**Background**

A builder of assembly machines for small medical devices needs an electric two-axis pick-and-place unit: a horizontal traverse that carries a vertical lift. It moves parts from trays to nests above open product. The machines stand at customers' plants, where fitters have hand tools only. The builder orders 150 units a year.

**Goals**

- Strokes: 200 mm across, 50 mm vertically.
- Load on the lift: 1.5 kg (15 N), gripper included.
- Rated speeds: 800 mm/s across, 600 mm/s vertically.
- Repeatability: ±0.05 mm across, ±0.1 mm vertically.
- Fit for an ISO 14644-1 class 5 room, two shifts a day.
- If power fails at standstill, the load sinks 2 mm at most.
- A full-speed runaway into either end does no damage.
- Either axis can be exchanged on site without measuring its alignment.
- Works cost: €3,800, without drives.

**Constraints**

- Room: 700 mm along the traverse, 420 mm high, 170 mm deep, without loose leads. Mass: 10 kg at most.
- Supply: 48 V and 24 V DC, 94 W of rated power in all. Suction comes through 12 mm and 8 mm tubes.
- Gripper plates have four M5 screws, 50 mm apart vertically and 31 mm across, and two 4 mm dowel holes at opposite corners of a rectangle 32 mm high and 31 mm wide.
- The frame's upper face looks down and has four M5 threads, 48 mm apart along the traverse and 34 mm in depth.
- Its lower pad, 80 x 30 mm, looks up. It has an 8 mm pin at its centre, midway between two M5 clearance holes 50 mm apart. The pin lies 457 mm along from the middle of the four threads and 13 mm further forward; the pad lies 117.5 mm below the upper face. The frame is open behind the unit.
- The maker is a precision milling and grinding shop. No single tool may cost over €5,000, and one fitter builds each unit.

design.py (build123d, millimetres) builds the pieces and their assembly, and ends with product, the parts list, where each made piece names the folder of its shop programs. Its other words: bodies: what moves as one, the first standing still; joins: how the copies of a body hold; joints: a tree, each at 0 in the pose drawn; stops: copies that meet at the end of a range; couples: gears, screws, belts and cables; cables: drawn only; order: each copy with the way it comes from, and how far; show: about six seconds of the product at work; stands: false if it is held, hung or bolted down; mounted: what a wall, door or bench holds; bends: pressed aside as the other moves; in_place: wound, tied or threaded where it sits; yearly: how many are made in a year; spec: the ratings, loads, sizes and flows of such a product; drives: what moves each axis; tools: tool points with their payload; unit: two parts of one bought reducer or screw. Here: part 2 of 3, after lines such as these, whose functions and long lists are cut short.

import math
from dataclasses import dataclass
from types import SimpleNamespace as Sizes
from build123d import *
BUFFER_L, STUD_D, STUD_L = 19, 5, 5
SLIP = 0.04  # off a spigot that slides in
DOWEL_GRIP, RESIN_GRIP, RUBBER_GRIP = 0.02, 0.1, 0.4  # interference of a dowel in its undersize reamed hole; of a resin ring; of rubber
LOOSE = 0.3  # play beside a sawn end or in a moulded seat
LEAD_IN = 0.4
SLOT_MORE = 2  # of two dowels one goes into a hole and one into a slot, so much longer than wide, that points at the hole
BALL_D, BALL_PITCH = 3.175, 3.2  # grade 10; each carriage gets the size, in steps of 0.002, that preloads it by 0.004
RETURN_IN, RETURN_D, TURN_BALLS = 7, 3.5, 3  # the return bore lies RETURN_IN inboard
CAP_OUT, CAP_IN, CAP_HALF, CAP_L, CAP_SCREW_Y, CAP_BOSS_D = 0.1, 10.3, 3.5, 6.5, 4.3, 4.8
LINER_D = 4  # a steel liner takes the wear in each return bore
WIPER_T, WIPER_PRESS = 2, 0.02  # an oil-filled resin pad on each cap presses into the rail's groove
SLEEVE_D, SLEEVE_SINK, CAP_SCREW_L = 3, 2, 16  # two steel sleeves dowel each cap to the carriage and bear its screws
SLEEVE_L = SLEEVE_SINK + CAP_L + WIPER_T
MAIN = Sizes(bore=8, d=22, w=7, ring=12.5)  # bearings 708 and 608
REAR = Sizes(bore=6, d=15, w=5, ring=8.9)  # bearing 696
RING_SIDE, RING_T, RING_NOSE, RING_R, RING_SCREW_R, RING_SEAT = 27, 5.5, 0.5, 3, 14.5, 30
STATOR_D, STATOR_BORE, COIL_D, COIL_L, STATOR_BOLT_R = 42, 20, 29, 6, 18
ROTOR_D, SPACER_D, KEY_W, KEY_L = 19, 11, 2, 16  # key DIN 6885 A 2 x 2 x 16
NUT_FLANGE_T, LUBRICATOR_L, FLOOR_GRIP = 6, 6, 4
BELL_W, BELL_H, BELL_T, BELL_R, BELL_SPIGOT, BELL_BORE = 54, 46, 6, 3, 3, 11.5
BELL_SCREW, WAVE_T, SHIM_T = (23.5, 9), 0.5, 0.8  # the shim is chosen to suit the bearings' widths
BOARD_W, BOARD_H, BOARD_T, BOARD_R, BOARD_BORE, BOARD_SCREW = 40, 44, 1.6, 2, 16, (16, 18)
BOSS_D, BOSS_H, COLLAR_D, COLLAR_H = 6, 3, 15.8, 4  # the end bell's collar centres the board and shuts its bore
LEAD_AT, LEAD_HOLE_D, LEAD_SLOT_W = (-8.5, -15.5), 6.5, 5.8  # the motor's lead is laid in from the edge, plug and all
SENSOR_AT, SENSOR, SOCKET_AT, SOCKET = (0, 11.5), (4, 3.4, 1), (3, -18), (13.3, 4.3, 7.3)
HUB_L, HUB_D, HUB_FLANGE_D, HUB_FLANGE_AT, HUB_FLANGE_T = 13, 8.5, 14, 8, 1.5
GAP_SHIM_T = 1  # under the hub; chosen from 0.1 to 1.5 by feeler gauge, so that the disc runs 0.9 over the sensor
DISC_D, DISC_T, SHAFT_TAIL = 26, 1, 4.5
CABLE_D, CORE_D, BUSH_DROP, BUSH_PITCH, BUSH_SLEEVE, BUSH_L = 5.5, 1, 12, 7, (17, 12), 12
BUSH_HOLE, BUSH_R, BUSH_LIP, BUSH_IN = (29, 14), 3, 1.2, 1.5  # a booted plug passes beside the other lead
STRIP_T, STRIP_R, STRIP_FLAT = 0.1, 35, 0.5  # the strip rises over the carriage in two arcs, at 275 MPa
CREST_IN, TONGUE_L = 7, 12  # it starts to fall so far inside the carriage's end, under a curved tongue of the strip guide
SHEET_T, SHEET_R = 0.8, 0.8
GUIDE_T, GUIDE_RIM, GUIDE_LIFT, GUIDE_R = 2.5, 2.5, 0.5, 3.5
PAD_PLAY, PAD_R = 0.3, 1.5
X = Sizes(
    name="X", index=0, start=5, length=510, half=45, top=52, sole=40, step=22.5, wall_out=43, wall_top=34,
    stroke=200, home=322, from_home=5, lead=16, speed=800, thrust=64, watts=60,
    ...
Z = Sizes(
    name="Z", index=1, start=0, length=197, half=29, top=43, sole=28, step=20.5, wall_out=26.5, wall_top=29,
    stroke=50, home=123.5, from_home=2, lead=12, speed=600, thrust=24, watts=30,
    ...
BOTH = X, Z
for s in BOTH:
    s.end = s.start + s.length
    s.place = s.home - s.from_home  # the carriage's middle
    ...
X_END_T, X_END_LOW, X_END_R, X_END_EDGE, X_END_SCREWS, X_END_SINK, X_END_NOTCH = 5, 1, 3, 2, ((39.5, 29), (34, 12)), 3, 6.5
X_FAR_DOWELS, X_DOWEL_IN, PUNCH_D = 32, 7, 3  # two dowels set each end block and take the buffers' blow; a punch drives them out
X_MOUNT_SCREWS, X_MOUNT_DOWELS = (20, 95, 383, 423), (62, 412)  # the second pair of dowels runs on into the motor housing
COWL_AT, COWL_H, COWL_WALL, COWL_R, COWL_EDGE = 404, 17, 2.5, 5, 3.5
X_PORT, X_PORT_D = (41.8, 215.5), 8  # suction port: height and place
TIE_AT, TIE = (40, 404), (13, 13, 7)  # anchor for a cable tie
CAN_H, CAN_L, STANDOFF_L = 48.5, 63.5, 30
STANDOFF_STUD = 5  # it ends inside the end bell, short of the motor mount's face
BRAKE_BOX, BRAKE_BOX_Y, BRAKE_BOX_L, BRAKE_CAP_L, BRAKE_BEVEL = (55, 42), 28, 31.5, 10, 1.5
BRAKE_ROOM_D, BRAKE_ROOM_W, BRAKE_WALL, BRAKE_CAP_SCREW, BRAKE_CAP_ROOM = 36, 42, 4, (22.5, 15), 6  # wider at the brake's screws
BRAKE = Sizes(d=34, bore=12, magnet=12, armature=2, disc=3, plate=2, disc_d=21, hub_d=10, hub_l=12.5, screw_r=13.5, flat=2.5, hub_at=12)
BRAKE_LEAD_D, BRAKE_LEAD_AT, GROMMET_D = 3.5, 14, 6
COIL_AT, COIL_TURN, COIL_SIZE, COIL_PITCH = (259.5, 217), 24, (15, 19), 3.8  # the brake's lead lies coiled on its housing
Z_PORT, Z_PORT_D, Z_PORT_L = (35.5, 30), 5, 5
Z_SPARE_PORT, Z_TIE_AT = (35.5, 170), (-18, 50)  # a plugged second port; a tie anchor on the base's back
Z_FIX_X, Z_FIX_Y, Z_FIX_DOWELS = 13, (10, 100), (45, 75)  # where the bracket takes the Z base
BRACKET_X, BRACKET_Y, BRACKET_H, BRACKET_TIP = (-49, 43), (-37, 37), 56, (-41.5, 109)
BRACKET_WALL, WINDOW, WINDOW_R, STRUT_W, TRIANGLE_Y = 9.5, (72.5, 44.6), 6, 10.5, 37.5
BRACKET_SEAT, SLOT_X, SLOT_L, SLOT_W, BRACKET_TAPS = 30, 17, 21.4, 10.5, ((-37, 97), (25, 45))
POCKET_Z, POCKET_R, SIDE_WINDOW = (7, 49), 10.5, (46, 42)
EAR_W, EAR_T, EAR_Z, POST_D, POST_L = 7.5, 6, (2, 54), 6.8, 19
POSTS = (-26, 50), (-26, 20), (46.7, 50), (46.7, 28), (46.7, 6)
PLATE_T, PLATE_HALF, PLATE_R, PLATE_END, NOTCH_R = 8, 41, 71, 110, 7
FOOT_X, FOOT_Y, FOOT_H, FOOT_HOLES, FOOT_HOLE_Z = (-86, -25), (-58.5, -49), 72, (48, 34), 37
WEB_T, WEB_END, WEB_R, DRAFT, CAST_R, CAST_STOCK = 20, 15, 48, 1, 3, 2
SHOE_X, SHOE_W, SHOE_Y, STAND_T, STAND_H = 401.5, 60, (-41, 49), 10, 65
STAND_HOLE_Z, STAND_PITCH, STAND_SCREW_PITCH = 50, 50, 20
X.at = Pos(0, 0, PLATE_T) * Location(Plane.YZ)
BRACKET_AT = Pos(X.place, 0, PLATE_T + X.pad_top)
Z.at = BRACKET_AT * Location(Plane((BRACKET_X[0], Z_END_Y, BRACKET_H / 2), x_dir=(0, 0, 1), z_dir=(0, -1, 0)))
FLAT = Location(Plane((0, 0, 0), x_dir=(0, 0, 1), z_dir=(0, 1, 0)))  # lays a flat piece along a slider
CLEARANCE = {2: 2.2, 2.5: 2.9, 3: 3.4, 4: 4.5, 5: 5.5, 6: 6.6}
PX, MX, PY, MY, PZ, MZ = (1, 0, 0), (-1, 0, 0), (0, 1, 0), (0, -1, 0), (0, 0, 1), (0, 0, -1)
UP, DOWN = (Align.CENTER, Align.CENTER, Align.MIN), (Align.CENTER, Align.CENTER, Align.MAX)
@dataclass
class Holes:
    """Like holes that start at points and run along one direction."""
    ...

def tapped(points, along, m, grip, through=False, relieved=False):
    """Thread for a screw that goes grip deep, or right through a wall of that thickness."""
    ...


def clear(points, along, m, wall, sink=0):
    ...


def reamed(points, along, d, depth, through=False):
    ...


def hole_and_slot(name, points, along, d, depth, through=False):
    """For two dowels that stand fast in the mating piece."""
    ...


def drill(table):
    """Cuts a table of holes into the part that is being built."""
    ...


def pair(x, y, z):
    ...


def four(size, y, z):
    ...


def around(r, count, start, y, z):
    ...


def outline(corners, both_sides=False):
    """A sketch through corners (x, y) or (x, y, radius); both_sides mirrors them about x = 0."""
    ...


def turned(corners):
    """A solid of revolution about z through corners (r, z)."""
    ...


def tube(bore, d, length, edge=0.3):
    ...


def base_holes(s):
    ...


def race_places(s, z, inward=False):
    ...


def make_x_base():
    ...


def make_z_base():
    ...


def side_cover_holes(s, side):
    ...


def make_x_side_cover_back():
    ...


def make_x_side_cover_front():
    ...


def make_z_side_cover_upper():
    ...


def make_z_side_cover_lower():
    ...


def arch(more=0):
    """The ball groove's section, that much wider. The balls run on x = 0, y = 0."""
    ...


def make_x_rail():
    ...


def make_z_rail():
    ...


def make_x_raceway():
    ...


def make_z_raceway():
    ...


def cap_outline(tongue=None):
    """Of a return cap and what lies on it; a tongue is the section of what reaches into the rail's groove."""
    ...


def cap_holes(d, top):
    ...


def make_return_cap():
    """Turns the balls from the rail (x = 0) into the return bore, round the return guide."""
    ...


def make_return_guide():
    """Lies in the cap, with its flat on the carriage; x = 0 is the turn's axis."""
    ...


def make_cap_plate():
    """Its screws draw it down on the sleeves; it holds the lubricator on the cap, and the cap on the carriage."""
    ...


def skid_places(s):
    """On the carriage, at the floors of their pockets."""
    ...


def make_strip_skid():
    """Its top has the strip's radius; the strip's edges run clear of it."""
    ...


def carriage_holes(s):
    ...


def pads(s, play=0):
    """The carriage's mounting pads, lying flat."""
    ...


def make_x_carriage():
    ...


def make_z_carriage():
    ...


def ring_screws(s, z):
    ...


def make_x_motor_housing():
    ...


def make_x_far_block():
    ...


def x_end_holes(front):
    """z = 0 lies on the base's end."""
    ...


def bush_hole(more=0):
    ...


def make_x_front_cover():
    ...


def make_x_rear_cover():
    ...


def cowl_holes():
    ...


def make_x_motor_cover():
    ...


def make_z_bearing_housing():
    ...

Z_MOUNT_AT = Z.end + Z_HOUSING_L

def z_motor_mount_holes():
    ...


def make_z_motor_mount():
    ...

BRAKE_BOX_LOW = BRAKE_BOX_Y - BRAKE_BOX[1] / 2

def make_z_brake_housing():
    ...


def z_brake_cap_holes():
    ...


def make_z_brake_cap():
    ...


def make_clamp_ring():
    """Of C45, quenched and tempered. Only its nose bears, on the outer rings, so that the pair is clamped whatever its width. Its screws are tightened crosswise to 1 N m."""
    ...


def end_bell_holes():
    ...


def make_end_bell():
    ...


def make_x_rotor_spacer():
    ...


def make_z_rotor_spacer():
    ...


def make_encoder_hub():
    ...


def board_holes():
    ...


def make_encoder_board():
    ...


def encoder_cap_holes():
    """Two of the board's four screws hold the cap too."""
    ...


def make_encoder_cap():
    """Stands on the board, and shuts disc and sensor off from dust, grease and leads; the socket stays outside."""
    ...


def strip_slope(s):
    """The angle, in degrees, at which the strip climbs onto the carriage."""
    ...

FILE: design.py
def strip_run(s):
    turn = math.radians(strip_slope(s))
    return (2 * STRIP_R + STRIP_T) * math.sin(turn) + STRIP_FLAT * math.cos(turn)


def strip(s):
    """x = 0 lies over the carriage's middle."""
    slope, r, rise = strip_slope(s), STRIP_R + STRIP_T / 2, s.rise
    middle = []
    for way, end in ((1, s.strip_to - s.place), (-1, s.strip_from - s.place)):
        with BuildLine() as line:
            crest = Line((0, rise + STRIP_T / 2), (way * s.crest, rise + STRIP_T / 2))
            down = JernArc(crest @ 1, (way, 0), r, -way * slope)
            ramp = Line(down @ 1, down @ 1 + (down % 1) * STRIP_FLAT)
            foot = JernArc(ramp @ 1, ramp % 1, r, way * slope)
            Line(foot @ 1, (end, STRIP_T / 2))
        middle += line.edges()
    with BuildPart() as part:
        with BuildSketch(Plane.XZ):
            trace(middle, STRIP_T)
        extrude(amount=s.strip_w / 2, both=True)
        with Locations(*[(x - s.place, y, 0) for x in s.clamp_at for y in (s.clamp_x, -s.clamp_x)]):
            Hole(CLEARANCE[s.clamp_m] / 2, 1)
    return part.part


def make_x_strip():
    return strip(X)


def make_z_strip():
    return strip(Z)


def strip_clamp_holes(s):
    return {"screws": clear([(0, y, s.clamp[2]) for y in (s.clamp_x, -s.clamp_x)], MZ, s.clamp_m, s.clamp[2])}


def strip_clamp(s):
    with BuildPart() as part:
        with BuildSketch():
            with Locations((s.clamp[0] / 2 - s.clamp_back, 0)):
                RectangleRounded(*s.clamp[:2], 1)
        extrude(amount=s.clamp[2])
        drill(strip_clamp_holes(s))
    return part.part


def make_x_strip_clamp():
    return strip_clamp(X)


def make_z_strip_clamp():
    return strip_clamp(Z)


def hood_holes(s, wall):
    return {"screws": clear([(x, y, 0) for x in s.hood_screws for y in (s.pad_x, -s.pad_x)], MZ, s.hood_m, wall)}


def strip_guide(s):
    """A resin tray over the carriage, its top at z = 0. A tongue at each end, curved like the strip, lays it back on the magnets."""
    length, width = (v - 2 * (SHEET_T + SHEET_R) for v in s.hood[:2])
    low, foot, tongue = s.top + GUIDE_LIFT + SHEET_T - s.hood_top, s.crest + strip_run(s), s.strip_w + 2
    with BuildPart() as part:
        with BuildSketch():
            RectangleRounded(length, width, 2)
        extrude(amount=low)
        with BuildSketch(Plane.XY.offset(-GUIDE_T)) as pocket:
            Rectangle(length - 2 * GUIDE_RIM, width - 2 * GUIDE_RIM)
            with Locations((foot, 0), (-foot, 0)):
                Rectangle(2 * TONGUE_L, tongue, mode=Mode.SUBTRACT)
            fillet([v for v in pocket.vertices() if abs(v.X) > foot - 1], GUIDE_R)
        extrude(amount=-s.hood[2], mode=Mode.SUBTRACT)
        with BuildSketch(Plane.XZ):
            with BuildLine():
                curve = JernArc((foot, low), (-1, 0), STRIP_R, -math.degrees((TONGUE_L + 1) / STRIP_R))
                Polyline(curve @ 1, ((curve @ 1).X, low - 1), (foot, low - 1), (foot, low))
            make_face()
            mirror(about=Plane.YZ)
        extrude(amount=tongue / 2 + GUIDE_R, both=True, mode=Mode.SUBTRACT)
        extrude(pads(s, PAD_PLAY), GUIDE_T, dir=MZ, mode=Mode.SUBTRACT)
        drill(hood_holes(s, GUIDE_T))
    return part.part


def make_x_strip_guide():
    return strip_guide(X)


def make_z_strip_guide():
    return strip_guide(Z)


def channel(width, depth):
    """The section of a folded sheet, its back on y = 0."""
    half = width / 2
    return [(half, -depth), (half, 0, SHEET_R + SHEET_T), (-half, 0, SHEET_R + SHEET_T), (-half, -depth),
            (SHEET_T - half, -depth), (SHEET_T - half, -SHEET_T, SHEET_R), (half - SHEET_T, -SHEET_T, SHEET_R), (half - SHEET_T, -depth)]


def tray(length, width, depth):
    """A sheet with four folded flanges, its face at z = 0. The long flanges run on to shut the corners."""
    bend = SHEET_R + SHEET_T
    with BuildPart() as part:
        extrude(Plane.XZ * outline(channel(length, depth)), width / 2 - bend, both=True)
        extrude(Plane.YZ * outline(channel(width, depth)), length / 2 - bend, both=True)
        with Locations(*[(0, side * (width - SHEET_T) / 2, -bend) for side in (1, -1)]):
            Box(length, SHEET_T, depth - bend, align=DOWN)
    return part.part


def carriage_cover(s):
    with BuildPart() as part:
        add(tray(*s.hood))
        extrude(pads(s, PAD_PLAY), SHEET_T, dir=MZ, mode=Mode.SUBTRACT)
        drill(hood_holes(s, SHEET_T))
    return part.part


def make_x_carriage_cover():
    return carriage_cover(X)


def make_z_carriage_cover():
    return carriage_cover(Z)


def can_holes():
    return {"screws": clear([(0, y, 0) for y in (BELL_SCREW[0], -BELL_SCREW[0])], MZ, 3, SHEET_T)}


def can_opening():
    return Pos(-BUSH_DROP, 0) * Rot(0, 0, 90) * bush_hole()


def make_z_motor_can():
    """x is the slider's height, y its width."""
    with BuildPart() as part:
        add(tray(CAN_H, 2 * Z.half, CAN_L))
        extrude(can_opening(), SHEET_T, dir=MZ, mode=Mode.SUBTRACT)
        drill(can_holes())
    return part.part


# ---------------------------------------------------------------- bracket and mounts
def bracket_holes():
    left, wall, (slot_y, hole_y) = BRACKET_X[0], BRACKET_H / 2, (x for x, _ in X.dowels)
    screws = [(x, y, BRACKET_H) for x in (X.tool_z, -X.tool_z) for y in (X.pad_x, -X.pad_x)]
    return {
        "screws": clear(screws, MZ, X.tool_m, BRACKET_H, BRACKET_H - BRACKET_SEAT),
        "dowel hole": reamed([(0, hole_y, 0)], PZ, X.dowel_d, BRACKET_H, True),
        **{f"{half} dowel slot": Holes([(0, slot_y, z)], way, X.dowel_d, X.dowel_l / 2 + 1, fit=True, slot=(0, SLOT_MORE, 0))
           for half, z, way in (("lower", 0, PZ), ("upper", BRACKET_H, MZ))},  # both faces are alike
        "upper taps": tapped([(*p, BRACKET_H) for p in BRACKET_TAPS], MZ, 4, BRACKET_H - POCKET_Z[1] + 4, True),
        "lower taps": tapped([(*p, 0) for p in BRACKET_TAPS], PZ, 4, POCKET_Z[0] + 4, True),
        "lift": clear([(left, y, wall + z) for y in Z_FIX_Y for z in (Z_FIX_X, -Z_FIX_X)], PX, 5, BRACKET_WALL),
        **hole_and_slot("lift dowel", [(left, y, wall + Z_FIX_X) for y in Z_FIX_DOWELS], PX, 4, 6),
        "posts": tapped([(x, BRACKET_Y[0] - POST_L, z) for x, z in POSTS], PY, 3, 6),
    }


def make_bracket():
    (left, right), (near, far), inner = BRACKET_X, BRACKET_Y, BRACKET_X[0] + BRACKET_WALL
    slope = (BRACKET_TIP[1] - far) / (right - BRACKET_TIP[0])
    strut = far - STRUT_W * math.hypot(1, slope)  # where the strut's inner edge would meet the right face
    triangle = [(inner, TRIANGLE_Y, WINDOW_R), (right - (TRIANGLE_Y - strut) / slope, TRIANGLE_Y, WINDOW_R), (inner, strut + slope * (right - inner), WINDOW_R)]
    ear = [(right, near), (right + EAR_W, near), (right + EAR_W, near + EAR_T), (right, near + EAR_T, 3.2)]
    with BuildPart() as part:
        with BuildSketch():
            add(outline([(left, near), *ear[1:], (right, far), BRACKET_TIP, (left, BRACKET_TIP[1])]))
            add(outline(triangle), mode=Mode.SUBTRACT)
            with Locations((inner + WINDOW[0] / 2, 0)):
                RectangleRounded(*WINDOW, WINDOW_R, mode=Mode.SUBTRACT)
            with GridLocations(2 * SLOT_X, 2 * X.pad_x, 2, 2):
                SlotOverall(SLOT_L, SLOT_W, mode=Mode.SUBTRACT)
        extrude(amount=BRACKET_H)
        with BuildSketch(Plane.XZ.offset(-near)):  # the ear is rounded to its outer posts
            with Locations((right + EAR_W, BRACKET_H / 2)):
                Rectangle(2 * EAR_W, BRACKET_H)
            add(outline([(right, EAR_Z[0]), (right + EAR_W, EAR_Z[0], 3.5), (right + EAR_W, EAR_Z[1], 3.5), (right, EAR_Z[1])]), mode=Mode.SUBTRACT)
        extrude(amount=-2 * EAR_T, mode=Mode.SUBTRACT)
        with BuildSketch(Plane.XZ.offset(-near)):
            with Locations(*POSTS):
                Circle(POST_D / 2)
        extrude(amount=POST_L)
        with BuildSketch(Plane.YZ.offset(inner)):  # pockets from the right leave two struts and open the window's wall
            with Locations((TRIANGLE_Y + 0.5 + BRACKET_TIP[1] / 2, sum(POCKET_Z) / 2)):
                RectangleRounded(BRACKET_TIP[1], POCKET_Z[1] - POCKET_Z[0], POCKET_R)
            with Locations((0, BRACKET_H / 2)):
                RectangleRounded(*SIDE_WINDOW, POCKET_R)
        extrude(amount=right - inner, mode=Mode.SUBTRACT)
        drill(bracket_holes())
    return part.part


def plate_holes(screws, dowel):
    rows = lambda places, z: [(x, y, z) for x in places for y in (X.floor_screw_x, -X.floor_screw_x)]
    return {"screws": clear(rows(screws, 0), PZ, 5, PLATE_T, 5.2)} | hole_and_slot("dowel", rows([dowel], PLATE_T), MZ, 4, PLATE_T, True)


def end_mount_holes():
    foot = [(sum(FOOT_X) / 2 + a * FOOT_HOLES[0] / 2, FOOT_Y[0], FOOT_HOLE_Z + b * FOOT_HOLES[1] / 2) for a in (1, -1) for b in (1, -1)]
    return plate_holes(X_MOUNT_SCREWS[:2], X_MOUNT_DOWELS[0]) | {"host": clear(foot, PY, 5, FOOT_Y[1] - FOOT_Y[0] + 1)}


def end_mount_walls(face):
    """Foot and web, with their draft."""
    (left, right), back, middle = FOOT_X, FOOT_Y[1], sum(FOOT_X) / 2
    lean = (FOOT_H - PLATE_T) * math.tan(math.radians(DRAFT)) / 2

    def tee(grow):
        side, web = right - middle - lean + grow, WEB_T / 2 + grow
        return outline([(side, face), (side, back + grow), (web, back + grow, CAST_R + 1), (web, WEB_END + grow)], both_sides=True)

    with BuildPart() as part:
        loft([Pos(middle, 0, PLATE_T) * tee(lean), Pos(middle, 0, FOOT_H) * tee(-lean)], ruled=True)
        crown = [(face - 1, 0), (WEB_END + 1, 0), (WEB_END + 1, FOOT_H, WEB_R), (face - 1, FOOT_H)]
        extrude(Plane.YZ.offset(left) * outline(crown), right - left, dir=PX, mode=Mode.INTERSECT)
    return part.part


def end_mount_casting():
    """With stock under the plate and on the foot's face."""
    (left, right), face = FOOT_X, FOOT_Y[0] - 2 * CAST_STOCK
    plan = [(left, face), (right, face), (right, -PLATE_HALF, NOTCH_R), (PLATE_END, -PLATE_HALF, 5), (PLATE_END, PLATE_HALF, 5), (left, PLATE_HALF, PLATE_R)]
    with BuildPart() as part:
        with Locations((0, 0, PLATE_T)):
            Box(3 * PLATE_END, 3 * PLATE_END, PLATE_T + CAST_STOCK, align=DOWN)
        add(end_mount_walls(face))
        top = max(part.faces().filter_by(Plane.XY).filter_by_position(Axis.Z, 1, PLATE_T), key=lambda f: f.area)
        fillet(top.inner_wires()[0].edges(), CAST_R)
        extrude(Pos(0, 0, -CAST_STOCK) * outline(plan), FOOT_H + 2 * CAST_STOCK, taper=DRAFT, mode=Mode.INTERSECT)
    return part.part


def make_end_mount():
    with BuildPart() as part:
        add(end_mount_casting())
        split(bisect_by=Plane.XY)
        split(bisect_by=Plane.XZ.offset(-FOOT_Y[0]), keep=Keep.BOTTOM)
        drill(end_mount_holes())
    return part.part


def stand_screws(y):
    return [(k * STAND_SCREW_PITCH, y, PLATE_T / 2) for k in (-1, 0, 1)]


def mount_shoe_holes():
    return plate_holes([x - SHOE_X for x in X_MOUNT_SCREWS[2:]], X_MOUNT_DOWELS[1] - SHOE_X) | {"foot": tapped(stand_screws(SHOE_Y[1]), MY, 4, 10)}


def make_mount_shoe():
    with BuildPart() as part:
        extrude(outline([(SHOE_W / 2, SHOE_Y[0], 2), (SHOE_W / 2, SHOE_Y[1])], both_sides=True), PLATE_T, dir=PZ)
        drill(mount_shoe_holes())
    return part.part


def mount_foot_holes():
    return {"screws": clear(stand_screws(STAND_T), MY, 4, STAND_T),
            "host": tapped(pair(STAND_PITCH / 2, STAND_T, STAND_HOLE_Z), MY, 5, STAND_T, True),
            "pilot": reamed([(0, STAND_T, STAND_HOLE_Z)], MY, 8, STAND_T, True)}


def make_mount_foot():
    with BuildPart() as part:
        extrude(Plane.XZ * outline([(SHOE_W / 2, 0, 2), (SHOE_W / 2, STAND_H, 1)], both_sides=True), STAND_T, dir=PY)
        drill(mount_foot_holes())
    return part.part


# ---------------------------------------------------------------- bought parts
def socket_screw(profile, m, length, top, key):
    tip = 0.12 * m
    with BuildPart() as part:
        add(turned([(0, -length), (m / 2 - tip, -length), (m / 2, tip - length), *profile, (0, top)]))
        with BuildSketch(Plane.XY.offset(top)):
            if key:
                RegularPolygon(key / 2, 6, major_radius=False)
            else:
                Rectangle(m, m / 5)
                Rectangle(m / 5, m)
        extrude(amount=-0.55 * (top or m), mode=Mode.SUBTRACT)
    return part.part


def make_cap_screw(m, length):
    d, key = {2: (3.8, 1.5), 2.5: (4.5, 2), 3: (5.5, 2.5), 4: (7, 3), 5: (8.5, 4), 6: (10, 5)}[m]
    return socket_screw([(m / 2, 0), (d / 2, 0), (d / 2, 0.9 * m), (d / 2 - 0.1 * m, m)], m, length, m, key)


def make_button_screw(m, length):
    d, h, key = {2.5: (4.7, 1.4, 1.5), 3: (5.7, 1.65, 2), 4: (7.6, 2.2, 2.5)}[m]
    return socket_screw([(m / 2, 0), (d / 2, 0), (d / 2, 0.2 * h), (0.4 * d, 0.7 * h), (0.26 * d, h)], m, length, h, key)


def make_pan_screw(m, length):
    d, h = {2.9: (5.6, 2.4), 3: (5.6, 2.4)}[m]
    return socket_screw([(m / 2, 0), (d / 2, 0), (d / 2, 0.45 * h), (0.3 * d, h)], m, length, h, 0)


def make_countersunk_screw(m, length, head=6.3):
    return socket_screw([(m / 2, (m - head) / 2), (head / 2, 0)], m, length, 0, 0)


def make_thin_nut(m):
    flats, h = {5: (8, 2.5), 6: (10, 3), 8: (13, 4)}[m]
    with BuildPart() as part:
        with BuildSketch():
            RegularPolygon(flats / 2, 6, major_radius=False)
            Circle(m / 2, mode=Mode.SUBTRACT)
        extrude(amount=h)
    return part.part


def make_dowel(d, length):
    c = d / 10
    return turned([(0, 0), (d / 2 - c, 0), (d / 2, c), (d / 2, length - c), (d / 2 - c, length), (0, length)])


def make_ball():
    with BuildPart() as part:
        Sphere(BALL_D / 2)
    return part.part


def ring_track(b, r, play):
    """Where the row of balls runs in the inner ring."""
    low, high, track = 0.3 * b.w + play, 0.7 * b.w - play, b.ring / 2 - 0.3 + play
    return [(r, low), (track, low), (track, high), (r, high)]


def make_inner_ring(b):
    a, r = b.bore / 2, b.ring / 2
    return turned([(a + 0.2, 0), (r, 0), *ring_track(b, r, 0), (r, b.w), (a + 0.2, b.w), (a, b.w - 0.2), (a, 0.2)])


def make_outer_ring(b):
    """With its shields and balls."""
    a, shield, r = b.ring / 2 + 0.05, 0.43 * b.d, b.d / 2
    return turned([(a, 0.3), (shield, 0.3), (shield, 0), (r, 0), (r, b.w), (shield, b.w), (shield, b.w - 0.3), (a, b.w - 0.3), *ring_track(b, a, 0.01)[::-1]])


def make_washer(thickness):
    return turned([(5.5, 0), (7.4, 0), (7.4, thickness), (5.5, thickness)])


def make_gap_shim():
    return tube(REAR.bore + 0.05, HUB_D, GAP_SHIM_T, 0.1)


def key_at(s):
    return s.stator_at + s.stack / 2


def make_key():
    """Lies along z, on top of the shaft."""
    with BuildPart() as part:
        with BuildSketch(Plane.XZ.offset(1.2 - MAIN.bore / 2)):
            SlotOverall(KEY_L, KEY_W, rotation=90)
        extrude(amount=-KEY_W)
    return part.part


def shaft_end(s):
    """Where the rear bearing's shoulder, the encoder's nut and the shaft's end lie."""
    shoulder = s.motor_l - BELL_SPIGOT
    nut = shoulder + REAR.w + GAP_SHIM_T + HUB_L
    return shoulder, nut, nut + SHAFT_TAIL


def brake_hub_at():
    return -Z.near - BRAKE.hub_at


def make_ball_screw(s):
    """Screw and motor shaft in one; z = 0 is the shoulder at the bearing pair."""
    shoulder, _, end = shaft_end(s)
    far, r, journal, tail = s.far - s.near, s.screw_d / 2, MAIN.bore / 2, REAR.bore / 2
    if s is X:
        tip = [(0, far - MAIN.w - 2), (journal - 0.5, far - MAIN.w - 2), (journal, far - MAIN.w - 1.5)]
    else:
        last = brake_hub_at() - BRAKE.hub_l - SHAFT_TAIL
        tip = [(0, last), (tail - 0.5, last), (tail, last + 0.5), (tail, brake_hub_at()), (journal - 0.3, brake_hub_at()), (journal, brake_hub_at() + 0.3)]
    with BuildPart() as part:
        add(turned(tip + [(journal, far), (r, far), (r, 0), (journal, 0), (journal, shoulder - 0.3), (journal - 0.3, shoulder),
                          (tail, shoulder), (tail, end - 0.5), (tail - 0.5, end), (0, end)]))
        add(Pos(0, 0, key_at(s)) * make_key(), mode=Mode.SUBTRACT)
        if s is Z:
            with Locations((0, BRAKE.flat + 1, brake_hub_at())):
                Box(REAR.bore, 2, BRAKE.hub_l + SHAFT_TAIL, align=DOWN, mode=Mode.SUBTRACT)
    return part.part


def ball_nut_holes(s):
    return {"screws": clear(four(s.nut_screw, 0, NUT_FLANGE_T), MZ, 3, NUT_FLANGE_T)}


def make_ball_nut(s):
    with BuildPart() as part:
        with BuildSketch():
            RectangleRounded(*s.flange, 2)
        extrude(amount=NUT_FLANGE_T)
        Cylinder((s.nut_d - SLIP) / 2, s.nut_l, align=DOWN)
        chamfer(part.edges().sort_by(Axis.Z)[0], LEAD_IN)
        Hole(s.screw_d / 2 + 0.05)
        drill(ball_nut_holes(s))
    return part.part


def stator_holes(s):
    return {"bolts": clear(around(STATOR_BOLT_R, 2, 0, 0, s.stack), MZ, 3, s.stack)}


def make_stator(s):
    with BuildPart() as part:
        add(tube(STATOR_BORE, STATOR_D - SLIP, s.stack))
        with Locations((0, 0, -COIL_L)):
            add(tube(STATOR_BORE + 1, COIL_D, s.stack + 2 * COIL_L, 1.5))
        drill(stator_holes(s))
    return part.part


def make_rotor(s):
    with BuildPart() as part:
        add(tube(MAIN.bore + 0.02, ROTOR_D, s.stack))
        with Locations((0, MAIN.bore / 2, 0)):
            Box(KEY_W + 0.02, KEY_W, s.stack, align=UP, mode=Mode.SUBTRACT)
    return part.part


def make_encoder_disc():
    return tube(HUB_D + 0.05, DISC_D, DISC_T, 0.1)


def make_chip(size):
    with BuildPart() as part:
        Box(*size, align=UP)
    return part.part


BRAKE_L = BRAKE.magnet + BRAKE.armature + BRAKE.disc + BRAKE.plate


def brake_holes():
    return {"screws": clear(pair(BRAKE.screw_r, 0, -BRAKE_L), PZ, 3, BRAKE_L)}


def make_brake_body():
    """Coil housing with its springs, armature, spacers and end plate; z = 0 is the mounting face."""
    with BuildPart() as part:
        for start, length in ((0, BRAKE.magnet), (BRAKE.magnet + 0.2, BRAKE.armature - 0.2), (BRAKE_L - BRAKE.plate, BRAKE.plate)):
            with Locations((0, 0, -start - length)):
                add(tube(BRAKE.bore, BRAKE.d, length, 0.2))
        with PolarLocations(BRAKE.screw_r, 4):
            Cylinder(2.5, BRAKE_L, align=DOWN)
        drill(brake_holes())
    return part.part


def make_brake_disc():
    """z = 0 is the shaft's shoulder."""
    with BuildPart() as part:
        Cylinder(BRAKE.hub_d / 2, BRAKE.hub_l, align=DOWN)
        with Locations((0, 0, BRAKE.hub_at - BRAKE_WALL - BRAKE.magnet - BRAKE.armature - 0.1)):
            Cylinder(BRAKE.disc_d / 2, BRAKE.disc - 0.2, align=DOWN)
        with BuildSketch():
            Circle(REAR.bore / 2 + 0.01)
            with Locations((0, BRAKE.flat + 1.01)):
                Rectangle(REAR.bore, 2, mode=Mode.SUBTRACT)
        extrude(amount=-BRAKE.hub_l, mode=Mode.SUBTRACT)
    return part.part


def make_buffer(s):
    r, stud = s.buffer_d / 2, (STUD_D + RUBBER_GRIP) / 2
    return turned([(0, -STUD_L), (stud - 0.5, -STUD_L), (stud, 0.5 - STUD_L), (stud, 0), (r, 0), (r, BUFFER_L - 1), (r - 1, BUFFER_L), (0, BUFFER_L)])


def make_liner(s):
    return tube(RETURN_D, LINER_D, s.row - LOOSE, 0.1)


def make_cap_sleeve():
    return tube(CLEARANCE[2], SLEEVE_D - DOWEL_GRIP, SLEEVE_L, 0.1)


def make_guide_lubricator():
    """Wipes the rail's groove and oils it."""
    with BuildPart() as part:
        extrude(cap_outline(Rot(0, 0, 180) * arch(WIPER_PRESS)), WIPER_T)
        drill(cap_holes(SLEEVE_D + 0.05, WIPER_T))
    return part.part


def make_lubricator(s):
    return tube(s.screw_d + 0.1, s.nut_d + RESIN_GRIP, LUBRICATOR_L)


def magnet_span(s):
    return s.start + 0.5, min(s.end - 0.5, s.strip_to)


def make_magnet(s):
    begin, end = magnet_span(s)
    return make_chip((s.magnet[1], s.magnet[2], end - begin))


def make_standoff():
    with BuildPart() as part:
        with BuildSketch():
            RegularPolygon(2.75, 6, major_radius=False, rotation=30)
        extrude(amount=STANDOFF_L)
        Cylinder(1.5, STANDOFF_STUD, align=DOWN)
        with Locations((0, 0, STANDOFF_L)):
            Cylinder(1.5, 8, align=DOWN, mode=Mode.SUBTRACT)
    return part.part


def make_cable_bush(wall):
    """Slit to its holes, so that it is laid round both leads and snapped in after the cover is on; it then squeezes them. z = 0 is the wall's outer face."""
    with BuildPart() as part:
        extrude(bush_hole(BUSH_LIP), BUSH_LIP)
        extrude(bush_hole(), wall, dir=MZ)
        loft([Pos(0, 0, -wall) * bush_hole(0.6), Pos(0, 0, -wall - BUSH_IN) * bush_hole(-0.3)])
        for length, more in ((BUSH_L, 0), (BUSH_L / 4, 1)):
            with BuildSketch():
                SlotOverall(*(v + more for v in BUSH_SLEEVE))
            extrude(amount=length)
        with Locations(*pair(BUSH_PITCH / 2, 0, 0)):
            Hole((CABLE_D - RUBBER_GRIP) / 2)
    return part.part


def make_motor_grommet():
    """Slit, and pushed into the end bell round the lead."""
    a, r = CABLE_D / 2, (LEAD_HOLE_D + RUBBER_GRIP) / 2
    return turned([(a, -BELL_T), (r - 0.3, -BELL_T), (r, 0.5 - BELL_T), (r, 0), (r + 1, 0), (r + 0.3, 2.5), (a, 2.5)])


def make_grommet(lead, hole, wall):
    a, r = lead / 2, hole / 2
    barb = [(a, -wall - 0.8), (r, -wall - 0.8), (r + 0.6, -wall - 0.3), (r + 0.6, -wall), (r, -wall)]
    return turned(barb + [(r, 0), (r + 1.5, 0), (r + 0.5, 2.5), (a, 2.5)])


def make_tie_anchor():
    with BuildPart() as part:
        Box(*TIE[:2], 2, align=UP)
        Box(TIE[0] - 3, TIE[1] - 5, TIE[2], align=UP)
        with Locations((0, 0, 2.5)):
            Box(5, TIE[1], 2.5, align=UP, mode=Mode.SUBTRACT)
    return part.part


def make_cable_tie():
    """Round three turns of the brake's lead, which run along z."""
    inside = 2 * COIL_PITCH + BRAKE_LEAD_D, BRAKE_LEAD_D
    with BuildPart() as part:
        with BuildSketch():
            SlotOverall(inside[0] + 2, inside[1] + 2)
            SlotOverall(*inside, mode=Mode.SUBTRACT)
        extrude(amount=1.25, both=True)
        with Locations((COIL_PITCH / 2, BRAKE_LEAD_D / 2 + 2.5, 0)):
            Box(4.5, 4, 4.5)
    return part.part


def make_port_plug():
    """With its gasket; z = 0 is the cover's face."""
    return socket_screw([(Z_PORT_D / 2, 0), (4, 0), (4, 0.5), (3.5, 0.5), (3.5, 2.2), (3.2, 2.5)], Z_PORT_D, Z_PORT_L, 2.5, 2.5)


def make_x_fitting():
    """Push-in fitting for a 12 mm suction tube; z = 0 is the cover's face."""
    return turned([(2.5, -7), (X_PORT_D / 2, -7), (X_PORT_D / 2, 0), (9, 0), (10, 1), (10, 11), (8.5, 12), (8.5, 18), (7.5, 18), (7.5, 19.5),
                   (8.5, 19.5), (8.5, 22), (6, 22), (6, 4), (2.5, 4)])

def make_z_fitting():
    """Push-in elbow for an 8 mm suction tube, which leaves along x."""
    sleeve = [(0, 0), (5.5, 0), (5.5, 9), (7, 10), (7, 22), (5.5, 22), (5.5, 23.5), (7, 23.5), (7, 25), (4, 25), (4, 10), (0, 10)]
    with BuildPart() as part:
        with BuildSketch():
            RegularPolygon(5, 6, major_radius=False)
        extrude(amount=3)
        Cylinder(Z_PORT_D / 2, Z_PORT_L, align=DOWN)
        Cylinder(4.5, 10, align=UP)
        with Locations(Pos(0, 0, 10) * Rot(0, 90, 0)):
            Sphere(5.4)
            add(turned(sleeve))
            Cylinder(1.2, 12, align=UP, mode=Mode.SUBTRACT)
        with Locations((0, 0, 10)):
            Cylinder(1.3, 10 + Z_PORT_L, align=DOWN, mode=Mode.SUBTRACT)
    return part.part


BOOT = Sizes(sleeve=22, body=24, w=22, h=13, d=9)
PLUG = 20, 16, 9


def make_boot():
    """The lead enters at the origin, along x."""
    with BuildPart() as part:
        with Locations((BOOT.sleeve + BOOT.body / 2, 0, 0)):
            Box(BOOT.body, BOOT.w, BOOT.h)
        chamfer(part.edges().filter_by(Axis.Z).group_by(Axis.X)[0], 5)
        fillet(part.edges().filter_by(Axis.X), 2)
        with Locations(Rot(0, 90, 0)):
            Cone(BOOT.d / 2 - 0.5, BOOT.d / 2 + 1, BOOT.sleeve + 1, align=UP)
            Cylinder(CABLE_D / 2, BOOT.sleeve + BOOT.body, align=UP, mode=Mode.SUBTRACT)
        with Locations((BOOT.sleeve + BOOT.body, 0, 0)):
            Box(24, PLUG[1] - RUBBER_GRIP, PLUG[2] - RUBBER_GRIP, mode=Mode.SUBTRACT)
    return part.part


def make_plug(poles, length):
    """A keyed plug; x = 0 is the floor of the boot's pocket."""
    with BuildPart() as part:
        with Locations((length / 2, 0, 0)):
            Box(length, *PLUG[1:])
        with Locations((length, 0, 0)):
            with GridLocations(0, 13 / poles, 1, poles):
                Box(10, 9 / poles, 3, mode=Mode.SUBTRACT)
            with Locations((0, 4, PLUG[2] / 2)):
                Box(10, 2, 2, mode=Mode.SUBTRACT)
    return part.part


# ---------------------------------------------------------------- where things stand
def at(s, z, y=0, x=0):
    return s.at * Pos(x, y, z)


def on_axis(s, z):
    """On the screw's axis, z from the motor-end block's face."""
    return at(s, s.near + z, s.axis)


def seats(place, holes):
    return [place * p for p in holes.seats()]


def sunk(place, holes, depth):
    """For pins that go depth into these holes."""
    return [place * m * Pos(0, 0, depth) * Rot(180, 0, 0) for m in holes.mouths()]


def cap_places(s):
    """Motor end first."""
    return [at(s, s.place + end * s.row / 2, s.race_y, side * s.race) * Location(Plane((0, 0, 0), x_dir=(-side, 0, 0), z_dir=(0, 0, end)))
            for end in (1, -1) for side in (1, -1)]


def liner_places(s):
    return [at(s, s.place - (s.row - LOOSE) / 2, s.race_y, side * (s.race - RETURN_IN)) for side in (1, -1)]


def row_balls(s):
    count = round(s.row / BALL_PITCH)
    return [at(s, s.place + (k - (count - 1) / 2) * BALL_PITCH, s.race_y, side * x) for side in (1, -1) for x in (s.race, s.race - RETURN_IN) for k in range(count)]


def turn_balls(s):
    r, lead = RETURN_IN / 2, BALL_PITCH / 2
    turns = [((2 * lead + math.pi * r) * (k + 1) / (TURN_BALLS + 1) - lead) / r for k in range(TURN_BALLS)]
    return [cap * Pos(r - r * math.cos(t), 0, r * math.sin(t)) for cap in cap_places(s) for t in turns]


def plate_places(s):
    return [cap * Pos(0, 0, CAP_L + WIPER_T) for cap in cap_places(s)]


def buffer_places(s):
    """Motor end first."""
    return [at(s, z, s.buffer[1], side * s.buffer[0]) * Rot(turn, 0, 0) for z, turn in ((s.near, 180), (s.far, 0)) for side in (1, -1)]


def block_dowel_places(z):
    """From their tips in an X end block, down through the base's floor."""
    return [X.at * Location(Plane(p, z_dir=MY)) for p in pair(X.floor_screw_x, X.floor + X_DOWEL_IN, z)]


def clamp_places(s):
    return [at(s, z, s.top + STRIP_T) * FLAT * Rot(0, 0, turn) for z, turn in zip(s.clamp_at, (0, 180))]


for s in BOTH:
    s.base_at, s.carriage_at = at(s, s.start), at(s, s.place)
    s.nut_at = at(s, s.place - s.row / 2, s.axis) * Rot(180, 0, 0)
    s.stator_place = on_axis(s, s.stator_at) * Rot(0, 0, s.bolt_clock)
    s.bell_at = on_axis(s, s.motor_l)
    s.board_at = s.bell_at * Pos(0, 0, BELL_T + BOSS_H)
    s.thrust_at, s.far_at = [on_axis(s, 0), on_axis(s, MAIN.w)], at(s, s.far - MAIN.w, s.axis)
    s.rear_at = on_axis(s, shaft_end(s)[0])
    s.hub_at = s.rear_at * Pos(0, 0, REAR.w + GAP_SHIM_T)
    s.dome_at = s.board_at * Pos(0, 0, BOARD_T)
    s.hood_at = at(s, s.place, s.hood_top) * FLAT
X.bush_at = at(X, X.end + X_END_T, X.axis - BUSH_DROP)
CAN_END = Z.bell_at * Pos(0, 0, BELL_T + STANDOFF_L + SHEET_T)
CAN_AT = CAN_END * Rot(0, 0, 90)
Z.bush_at = CAN_END * Pos(0, -BUSH_DROP, 0)
COWL_PLACE = at(X, COWL_AT, X.top) * FLAT
BRAKE_AT = at(Z, -BRAKE_WALL, Z.axis)
GROMMET_AT = at(Z, -BRAKE_LEAD_AT, BRAKE_BOX_LOW) * Rot(90, 0, 0)
COIL_PLACE = Pos(*COIL_AT, GROMMET_AT.position.Z + BRAKE_BOX[0] / 2 + 4) * Rot(0, 0, COIL_TURN)  # of the lowest turn
X_FITTING_AT = seats(X.base_at, side_cover_holes(X, -1)["port"])[0]
Z_FITTING_AT, Z_PLUG_AT = (Z.base_at * Location(Plane((-Z.half, *port), x_dir=PZ, z_dir=MX)) for port in (Z_PORT, Z_SPARE_PORT))
SHOE_AT, STAND_AT = Pos(SHOE_X, 0, 0), Pos(SHOE_X, SHOE_Y[1], 0)
X.boots = [Pos(626, -12, BOOT.h / 2) * Rot(0, 0, -48), Pos(655, -10, BOOT.h / 2) * Rot(0, 0, -27)]  # motor, encoder
Z.boots = [Pos(219, -191, 66) * Rot(0, 0, 114) * Rot(0, 48, 0) * Rot(90, 0, 0), Pos(229, -192, 70) * Rot(0, 0, 85) * Rot(0, 78, 0) * Rot(90, 0, 0)]
PLUG_IN = Pos(BOOT.sleeve + BOOT.body - 12, 0, 0)

if __name__ == "__main__":
    ball, cap, dowel, anchor = make_ball(), make_return_cap(), make_dowel(4, 10), make_tie_anchor()
    turn, sleeve, wiper, plate, skid = make_return_guide(), make_cap_sleeve(), make_guide_lubricator(), make_cap_plate(), make_strip_skid()
    m2x16, m2_5x6, m3x12, m3x20 = make_cap_screw(2, CAP_SCREW_L), make_cap_screw(2.5, 6), make_cap_screw(3, 12), make_cap_screw(3, 20)
    m3x25, m3x35, m3x40, m4x12 = make_cap_screw(3, 25), make_cap_screw(3, 35), make_cap_screw(3, 40), make_cap_screw(4, 12)
    m5x12, m5x16, m6x40 = make_cap_screw(5, 12), make_cap_screw(5, 16), make_cap_screw(6, 40)
    button, pan = make_button_screw(3, 8), make_pan_screw(3, 6)
    nut6, nut8, inner, outer = make_thin_nut(6), make_thin_nut(8), make_inner_ring(MAIN), make_outer_ring(MAIN)
    ring, bell, hub, board, boot = make_clamp_ring(), make_end_bell(), make_encoder_hub(), make_encoder_board(), make_boot()
    assembly = Compound(children=[
        Location() * make_end_mount(),  # End mount-1
        SHOE_AT * make_mount_shoe(),  # Mount shoe-1
        STAND_AT * make_mount_foot(),  # Mount foot-1
        *[p * make_button_screw(4, 20) for p in seats(STAND_AT, mount_foot_holes()["screws"])],  # Foot screw
        *[p * m5x12 for p in seats(Location(), end_mount_holes()["screws"]) + seats(SHOE_AT, mount_shoe_holes()["screws"])],  # Mount screw
        *[p * dowel for s in BOTH for p in sunk(s.base_at, base_holes(s)["dowels"], 5)],  # Base dowel

        X.base_at * make_x_base(),  # X base-1
        *[X.at * p * make_x_rail() for p in race_places(X, X.rail_at)],  # X rail
        X.carriage_at * make_x_carriage(),  # X carriage-1
        *[X.at * p * make_x_raceway() for p in race_places(X, X.place, inward=True)],  # X raceway
        *[p * make_liner(X) for p in liner_places(X)],  # X return liner
        *[p * ball for p in row_balls(X) + turn_balls(X)],  # X ball
        on_axis(X, 0) * make_ball_screw(X),  # X ball screw-1
        X.nut_at * make_ball_nut(X),  # X ball nut-1
        at(X, X.place + X.lubricator_at, X.axis) * make_lubricator(X),  # X lubricator-1
        on_axis(X, 2 * MAIN.w) * make_x_rotor_spacer(),  # X rotor spacer-1
        on_axis(X, key_at(X)) * make_key(),  # X key-1
        on_axis(X, X.stator_at) * make_rotor(X),  # X rotor-1
        X.stator_place * make_stator(X),  # X stator-1
        *[p * m3x40 for p in seats(X.stator_place, stator_holes(X)["bolts"])],  # X stator bolt
        at(X, X.near) * make_x_motor_housing(),  # X motor housing-1
        at(X, X.far) * make_x_far_block(),  # X far block-1
        *[p * m4x12 for p in seats(X.base_at, base_holes(X)["blocks"])],  # X block screw
        *[p * make_dowel(4, 16) for p in block_dowel_places(X_FAR_DOWELS)],  # Far block dowel
        *[p * make_dowel(4, 22) for p in block_dowel_places(X_MOUNT_DOWELS[1])],  # Motor housing dowel
        *[p * make_buffer(X) for p in buffer_places(X)],  # X buffer
        X.base_at * make_x_front_cover(),  # X front cover-1
        at(X, X.end) * make_x_rear_cover(),  # X rear cover-1
        *[p * Pos(0, 0, drop) * button for z, front in ((X.start, True), (X.end, False)) for row, drop in (("upper", -X_END_SINK), ("lower", 0))
          for p in seats(at(X, z), x_end_holes(front)[row])],  # End cover screw
        X.base_at * make_x_side_cover_back(),  # X side cover back-1
        X.base_at * make_x_side_cover_front(),  # X side cover front-1
        *[p * button for side in (1, -1) for p in seats(X.base_at, side_cover_holes(X, side)["screws"])],  # X side screw
        *[at(X, magnet_span(X)[0], X.top - X.magnet[2] / 2, side * (X.magnet[0] + X.magnet[1] / 2)) * make_magnet(X) for side in (1, -1)],  # X magnet strip
        at(X, X.place, X.top) * FLAT * make_x_strip(),  # X strip-1
        *[p * make_x_strip_clamp() for p in clamp_places(X)],  # X strip clamp
        *[p * make_button_screw(4, 8) for c in clamp_places(X) for p in seats(c, strip_clamp_holes(X)["screws"])],  # X clamp screw
        X.hood_at * Pos(0, 0, -SHEET_T) * make_x_strip_guide(),  # X strip guide-1
        X.hood_at * make_x_carriage_cover(),  # X carriage cover-1
        *[p * button for p in seats(X.hood_at, hood_holes(X, SHEET_T)["screws"])],  # X cover screw
        COWL_PLACE * make_x_motor_cover(),  # X motor cover-1
        *[p * m3x20 for p in seats(COWL_PLACE, cowl_holes()["screws"])],  # Motor cover screw
        *[p * make_pan_screw(2.9, 13) for p in seats(at(X, X.end), x_end_holes(False)["cowl"])],  # Motor cover rear screw
        X.bush_at * make_cable_bush(X_END_T),  # X cable bush-1
        X_FITTING_AT * make_x_fitting(),  # X suction fitting-1
        X_FITTING_AT * Pos(0, 0, X.wall_out - X.half - 4) * Rot(0, 0, 90) * nut8,  # Fitting nut-1
        X.at * Location(Plane((-X.half, *TIE_AT), x_dir=PZ, z_dir=MX)) * anchor,  # Tie anchor-1

        BRACKET_AT * make_bracket(),  # Bracket-1
        *[p * make_dowel(X.dowel_d, X.dowel_l) for p in sunk(X.carriage_at, carriage_holes(X)["dowels"], X.dowel_l / 2)],  # X carriage dowel
        *[p * m6x40 for p in seats(BRACKET_AT, bracket_holes()["screws"])],  # Bracket screw
        *[p * m5x16 for p in [BRACKET_AT * m * Pos(0, 0, BRACKET_WALL) for m in bracket_holes()["lift"].mouths()]],  # Lift screw

        Z.base_at * make_z_base(),  # Z base-1
        *[Z.at * p * make_z_rail() for p in race_places(Z, Z.rail_at)],  # Z rail
        Z.carriage_at * make_z_carriage(),  # Z carriage-1
        *[Z.at * p * make_z_raceway() for p in race_places(Z, Z.place, inward=True)],  # Z raceway
        *[p * make_liner(Z) for p in liner_places(Z)],  # Z return liner
        *[p * ball for p in row_balls(Z) + turn_balls(Z)],  # Z ball
        on_axis(Z, 0) * make_ball_screw(Z),  # Z ball screw-1
        Z.nut_at * make_ball_nut(Z),  # Z ball nut-1
        at(Z, Z.place + Z.lubricator_at, Z.axis) * make_lubricator(Z),  # Z lubricator-1
        on_axis(Z, 2 * MAIN.w) * make_z_rotor_spacer(),  # Z rotor spacer-1
        on_axis(Z, key_at(Z)) * make_key(),  # Z key-1
        on_axis(Z, Z.stator_at) * make_rotor(Z),  # Z rotor-1
        Z.stator_place * make_stator(Z),  # Z stator-1
        *[p * m3x25 for p in seats(Z.stator_place, stator_holes(Z)["bolts"])],  # Z stator bolt
        at(Z, Z.near) * make_z_bearing_housing(),  # Z bearing housing-1
        at(Z, Z_MOUNT_AT, Z.axis) * make_z_motor_mount(),  # Z motor mount-1
        *[p * m3x20 for p in seats(at(Z, Z_MOUNT_AT, Z.axis), z_motor_mount_holes()["screws"])],  # Motor mount screw
        at(Z, Z.far) * make_z_brake_housing(),  # Z brake housing-1
        *[p * m4x12 for p in seats(Z.base_at, base_holes(Z)["blocks"])],  # Z block screw
        *[p * make_buffer(Z) for p in buffer_places(Z)],  # Z buffer
        BRAKE_AT * make_brake_body(),  # Brake body-1
        on_axis(Z, brake_hub_at()) * make_brake_disc(),  # Brake disc-1
        on_axis(Z, brake_hub_at() - BRAKE.hub_l) * Rot(180, 0, 0) * nut6,  # Brake nut-1
        *[p * m3x25 for p in seats(BRAKE_AT, brake_holes()["screws"])],  # Brake screw
        GROMMET_AT * make_grommet(BRAKE_LEAD_D, GROMMET_D, 2),  # Brake grommet-1
        at(Z, -BRAKE_BOX_L) * make_z_brake_cap(),  # Z brake cap-1
        *[p * m3x12 for p in seats(at(Z, -BRAKE_BOX_L), z_brake_cap_holes()["screws"])],  # Brake cap screw
        Z.base_at * make_z_side_cover_upper(),  # Z side cover upper-1
        Z.base_at * make_z_side_cover_lower(),  # Z side cover lower-1
        *[p * make_countersunk_screw(3, 8) for side in (1, -1) for p in seats(Z.base_at, side_cover_holes(Z, side)["screws"])],  # Z side screw
        *[at(Z, magnet_span(Z)[0], Z.top - Z.magnet[2] / 2, side * (Z.magnet[0] + Z.magnet[1] / 2)) * make_magnet(Z) for side in (1, -1)],  # Z magnet strip
        at(Z, Z.place, Z.top) * FLAT * make_z_strip(),  # Z strip-1
        *[p * make_z_strip_clamp() for p in clamp_places(Z)],  # Z strip clamp
        *[p * pan for c in clamp_places(Z) for p in seats(c, strip_clamp_holes(Z)["screws"])],  # Z clamp screw
        Z.hood_at * Pos(0, 0, -SHEET_T) * make_z_strip_guide(),  # Z strip guide-1
        Z.hood_at * make_z_carriage_cover(),  # Z carriage cover-1
        *[p * make_button_screw(2.5, 6) for p in seats(Z.hood_at, hood_holes(Z, SHEET_T)["screws"])],  # Z cover screw
        *[p * dowel for p in sunk(Z.carriage_at, carriage_holes(Z)["dowels"], Z.dowel_l / 2)],  # Z carriage dowel
        *[Z.bell_at * Pos(p) * make_standoff() for p in end_bell_holes()["standoffs"].points],  # Can standoff
        CAN_AT * make_z_motor_can(),  # Z motor can-1
        *[p * pan for p in seats(CAN_AT, can_holes()["screws"])],  # Can screw
        Z.bush_at * make_cable_bush(SHEET_T),  # Z cable bush-1
        Z_FITTING_AT * make_z_fitting(),  # Z suction elbow-1
        Z_FITTING_AT * Pos(0, 0, -2) * Rot(180, 0, 0) * make_thin_nut(5),  # Elbow nut-1
        Z_PLUG_AT * make_port_plug(),  # Port plug-1
        Z_PLUG_AT * Pos(0, 0, -2) * Rot(180, 0, 0) * make_thin_nut(5),  # Port plug nut-1
        Z.base_at * Location(Plane((Z_TIE_AT[0], 0, Z_TIE_AT[1]), x_dir=PZ, z_dir=MY)) * anchor,  # Tie anchor-2
        COIL_PLACE * Location(Plane((0, COIL_SIZE[1], COIL_PITCH), x_dir=PZ, z_dir=MX)) * make_cable_tie(),  # Cable tie-1

        *[p * cap for s in BOTH for p in cap_places(s)],  # Return cap
        *[p * Pos(RETURN_IN / 2, 0, 0) * turn for s in BOTH for p in cap_places(s)],  # Return guide
        *[p * Pos(RETURN_IN, y, -SLEEVE_SINK) * sleeve for s in BOTH for p in cap_places(s) for y in (CAP_SCREW_Y, -CAP_SCREW_Y)],  # Cap sleeve
        *[p * Pos(0, 0, CAP_L) * wiper for s in BOTH for p in cap_places(s)],  # Guide lubricator
        *[p * plate for s in BOTH for p in plate_places(s)],  # Cap plate
        *[p * m2x16 for s in BOTH for c in plate_places(s) for p in seats(c, cap_holes(CLEARANCE[2], SHEET_T)["screws"])],  # Return cap screw
        *[s.carriage_at * p * skid for s in BOTH for p in skid_places(s)],  # Strip skid
        *[p * m3x12 for s in BOTH for p in seats(s.nut_at, ball_nut_holes(s)["screws"])],  # Ball nut screw
        *[on_axis(s, -RING_T) * Rot(0, 0, s.clock) * ring for s in BOTH],  # Clamp ring
        *[at(s, s.near) * Pos(p) * m3x35 for s in BOTH for p in ring_screws(s, RING_SEAT)],  # Ring screw
        *[p * inner for s in BOTH for p in s.thrust_at],  # Thrust bearing inner
        *[p * outer for s in BOTH for p in s.thrust_at],  # Thrust bearing outer
        *[s.far_at * inner for s in BOTH],  # Screw bearing inner
        *[s.far_at * outer for s in BOTH],  # Screw bearing outer
        *[on_axis(s, s.stator_at + s.stack) * nut8 for s in BOTH],  # Rotor nut
        *[s.rear_at * make_inner_ring(REAR) for s in BOTH],  # Rear bearing inner
        *[s.rear_at * make_outer_ring(REAR) for s in BOTH],  # Rear bearing outer
        *[s.rear_at * Pos(0, 0, REAR.w) * make_washer(WAVE_T) for s in BOTH],  # Wave washer
        *[s.rear_at * Pos(0, 0, REAR.w + WAVE_T) * make_washer(SHIM_T) for s in BOTH],  # Shim
        *[s.bell_at * bell for s in BOTH],  # End bell
        *[p * m3x12 for s in BOTH for p in seats(s.bell_at, end_bell_holes()["screws"])],  # End bell screw
        *[s.bell_at * Pos(*LEAD_AT, BELL_T) * make_motor_grommet() for s in BOTH],  # Motor grommet
        *[s.board_at * board for s in BOTH],  # Encoder board
        *[s.board_at * Pos(*SENSOR_AT, BOARD_T) * make_chip(SENSOR) for s in BOTH],  # Encoder sensor
        *[s.board_at * Pos(*SOCKET_AT, BOARD_T) * make_chip(SOCKET) for s in BOTH],  # Encoder socket
        *[p * m2_5x6 for s in BOTH for p in seats(s.board_at, board_holes()["screws"])[::3]],  # Board screw
        *[s.rear_at * Pos(0, 0, REAR.w) * make_gap_shim() for s in BOTH],  # Encoder shim
        *[s.hub_at * hub for s in BOTH],  # Encoder hub
        *[s.hub_at * Pos(0, 0, HUB_FLANGE_AT + HUB_FLANGE_T) * make_encoder_disc() for s in BOTH],  # Encoder disc
        *[on_axis(s, shaft_end(s)[1]) * nut6 for s in BOTH],  # Encoder nut
        *[s.dome_at * make_encoder_cap() for s in BOTH],  # Encoder cap
        *[p * make_cap_screw(2.5, 8) for s in BOTH for p in seats(s.dome_at, encoder_cap_holes()["screws"])],  # Encoder cap screw
        *[p * boot for s in BOTH for p in s.boots],  # Plug boot
        *[s.boots[0] * PLUG_IN * make_plug(9, PLUG[0] + 3) for s in BOTH],  # Motor plug
        *[s.boots[1] * PLUG_IN * make_plug(8, PLUG[0] - 6) for s in BOTH],  # Encoder plug
    ])


# ---------------------------------------------------------------- the product
def of(s, name, count=1):
    """This slider's copies of a piece that both use."""
    return [f"{name}-{s.index * count + k + 1}" for k in range(count)]


def own(s, name, count=1):
    return many(f"{s.name} {name}", count)


def many(name, count):
    return [f"{name}-{k + 1}" for k in range(count)]


def point(place, *p):
    return [round(v, 2) for v in (place * Pos(*(p or (0, 0, 0)))).position]


def way(place, direction):
    return [round(v, 4) + 0.0 for v in (place * Pos(direction)).position - place.position]


def made(name, material, finish, **more):
    return {name: {"folder": name.lower().replace(" ", "_"), "material": material, "finish": finish, **more}}


def bought(name, what, **more):
    return {name: {"bought": what, **more}}


def thread(male, d, pitch, begin, end):
    return {"male": male, "d": d, "pitch": pitch, "from": [0, 0, begin], "to": [0, 0, end]}


AL, EXTRUDED, STAINLESS, ACETAL = "aluminium 6061-T6", "aluminium 6063-T6", "stainless steel 304", "acetal (POM)"
ANODISED, NICKEL, BEIGE = "aluminium", "nickel", "#b3a385 paint"
X.covers, Z.covers = ["X side cover back-1", "X side cover front-1"], ["Z side cover upper-1", "Z side cover lower-1"]
X.blocks, Z.blocks = ["X motor housing-1", "X far block-1"], ["Z bearing housing-1", "Z brake housing-1"]
for s in BOTH:
    s.rows = 4 * round(s.row / BALL_PITCH)
    s.balls = own(s, "ball", s.rows + 4 * TURN_BALLS)
X.skid_names, Z.skid_names = many("Strip skid", 6)[:4], many("Strip skid", 6)[4:]


def slider_pieces(s):
    n, (shoulder, nut, end) = s.name, shaft_end(s)
    screw = f"ball screw {s.screw_d} x {s.lead} with flanged nut, ends machined"
    motor = f"frameless brushless servo motor {STATOR_D} x {s.stack}, 48 V {s.watts} W, 3000 rpm, with Hall sensors"
    threads = [thread(True, 8, 1, shoulder, s.stator_at + s.stack - 2), thread(True, 6, 0.75, end, nut - 2)]
    if s is Z:
        threads.append(thread(True, 6, 0.75, brake_hub_at() - BRAKE.hub_l - SHAFT_TAIL, brake_hub_at() - BRAKE.hub_l + 2))
    steel = lambda grams: dict(material="steel", finish="steel", grams=grams)
    return (
        made(f"{n} base", EXTRUDED, ANODISED, set=True) | made(f"{n} carriage", AL, ANODISED, set=True)
        | made(f"{n} rail", "bearing steel 100Cr6", "steel") | made(f"{n} raceway", "bearing steel 100Cr6", "steel")
        | made(f"{n} rotor spacer", "stainless steel 303", "stainless steel")
        | made(f"{n} strip", "stainless spring steel 301", "stainless steel", flexible=True)  # full hard, and so magnetic
        | made(f"{n} strip clamp", STAINLESS, "stainless steel") | made(f"{n} strip guide", ACETAL, "black plastic")
        | made(f"{n} carriage cover", STAINLESS, "stainless steel")
        | bought(f"{n} ball", f"BALL {BALL_D}")
        | bought(f"{n} return liner", f"hardened stainless tube {LINER_D} x {RETURN_D} x {s.row - LOOSE}", material="stainless steel 420", finish="stainless steel", grams=round(0.023 * s.row, 1))
        | bought(f"{n} ball screw", screw, threads=threads, **steel(340 if s is X else 155)) | bought(f"{n} ball nut", screw, **steel(120 if s is X else 65))
        | bought(f"{n} stator", motor, material="steel", finish="copper", grams=270 if s is X else 165) | bought(f"{n} rotor", motor, **steel(62 if s is X else 35))
        | bought(f"{n} key", f"parallel key DIN 6885 A 2 x 2 x {KEY_L}", **steel(0.5))
        | bought(f"{n} lubricator", f"oil-filled resin lubricator ring {s.screw_d} x {s.nut_d} x {LUBRICATOR_L}", material="HDPE", finish="white plastic", grams=2)
        | bought(f"{n} magnet strip", f"rubber magnet strip {s.magnet[1]} x {s.magnet[2]}", material="rubber", finish="black rubber", grams=6 if s is X else 1.5)
        | bought(f"{n} cable bush", f"split strain-relief bush for two {CABLE_D} mm cables, {X_END_T if s is X else SHEET_T} mm wall", material="rubber", finish="black rubber", grams=4)
        | bought(f"{n} buffer", f"urethane buffer {s.buffer_d} x {BUFFER_L}, {s.shore} Shore A, with push-in stud", material="TPU", finish="#d9c98a rubber", grams=3.1 if s is X else 1.2)
    )


STANDARD = {
    "Foot screw": "ISO7380 M4x20", "Mount screw": "ISO4762 M5x12", "Base dowel": "ISO2338 4x10", "X stator bolt": "ISO4762 M3x40",
    "X block screw": "ISO4762 M4x12", "End cover screw": "ISO7380 M3x8", "X side screw": "ISO7380 M3x8", "X clamp screw": "ISO7380 M4x8",
    "X cover screw": "ISO7380 M3x8", "Motor cover screw": "ISO4762 M3x20", "Motor cover rear screw": "TAPPING 2.9x13", "Fitting nut": "ISO4035 M8x1", "Elbow nut": "ISO4035 M5",
    "X carriage dowel": "ISO2338 6x20", "Bracket screw": "ISO4762 M6x40", "Lift screw": "ISO4762 M5x16", "Z stator bolt": "ISO4762 M3x25",
    "Motor mount screw": "ISO4762 M3x20", "Z block screw": "ISO4762 M4x12", "Brake nut": "ISO4035 M6x0.75", "Brake screw": "ISO4762 M3x25",
    "Brake cap screw": "ISO4762 M3x12", "Z clamp screw": "ISO7045 M3x6", "Z cover screw": "ISO7380 M2.5x6", "Z carriage dowel": "ISO2338 4x10",
    "Can screw": "ISO7045 M3x6", "Far block dowel": "ISO2338 4x16", "Motor housing dowel": "ISO2338 4x22", "Return cap screw": "ISO4762 M2x16", "Ball nut screw": "ISO4762 M3x12",
    "Ring screw": "ISO4762 M3x35", "Rotor nut": "ISO4035 M8x1", "End bell screw": "ISO4762 M3x12", "Board screw": "ISO4762 M2.5x6",
    "Encoder nut": "ISO4035 M6x0.75", "Screw bearing inner": "BEARING 608", "Screw bearing outer": "BEARING 608",
    "Rear bearing inner": "BEARING 696", "Rear bearing outer": "BEARING 696", "Encoder cap screw": "ISO4762 M2.5x8", "Port plug nut": "ISO4035 M5",
}
THRUST_NAME = "angular contact ball bearing 708, 8 x 22 x 7, one of a preloaded back-to-back pair"
BRAKE_NAME = "spring-applied holding brake 24 V 4 W, 0.15 N m, with 39 V varistor"
PIECES = (
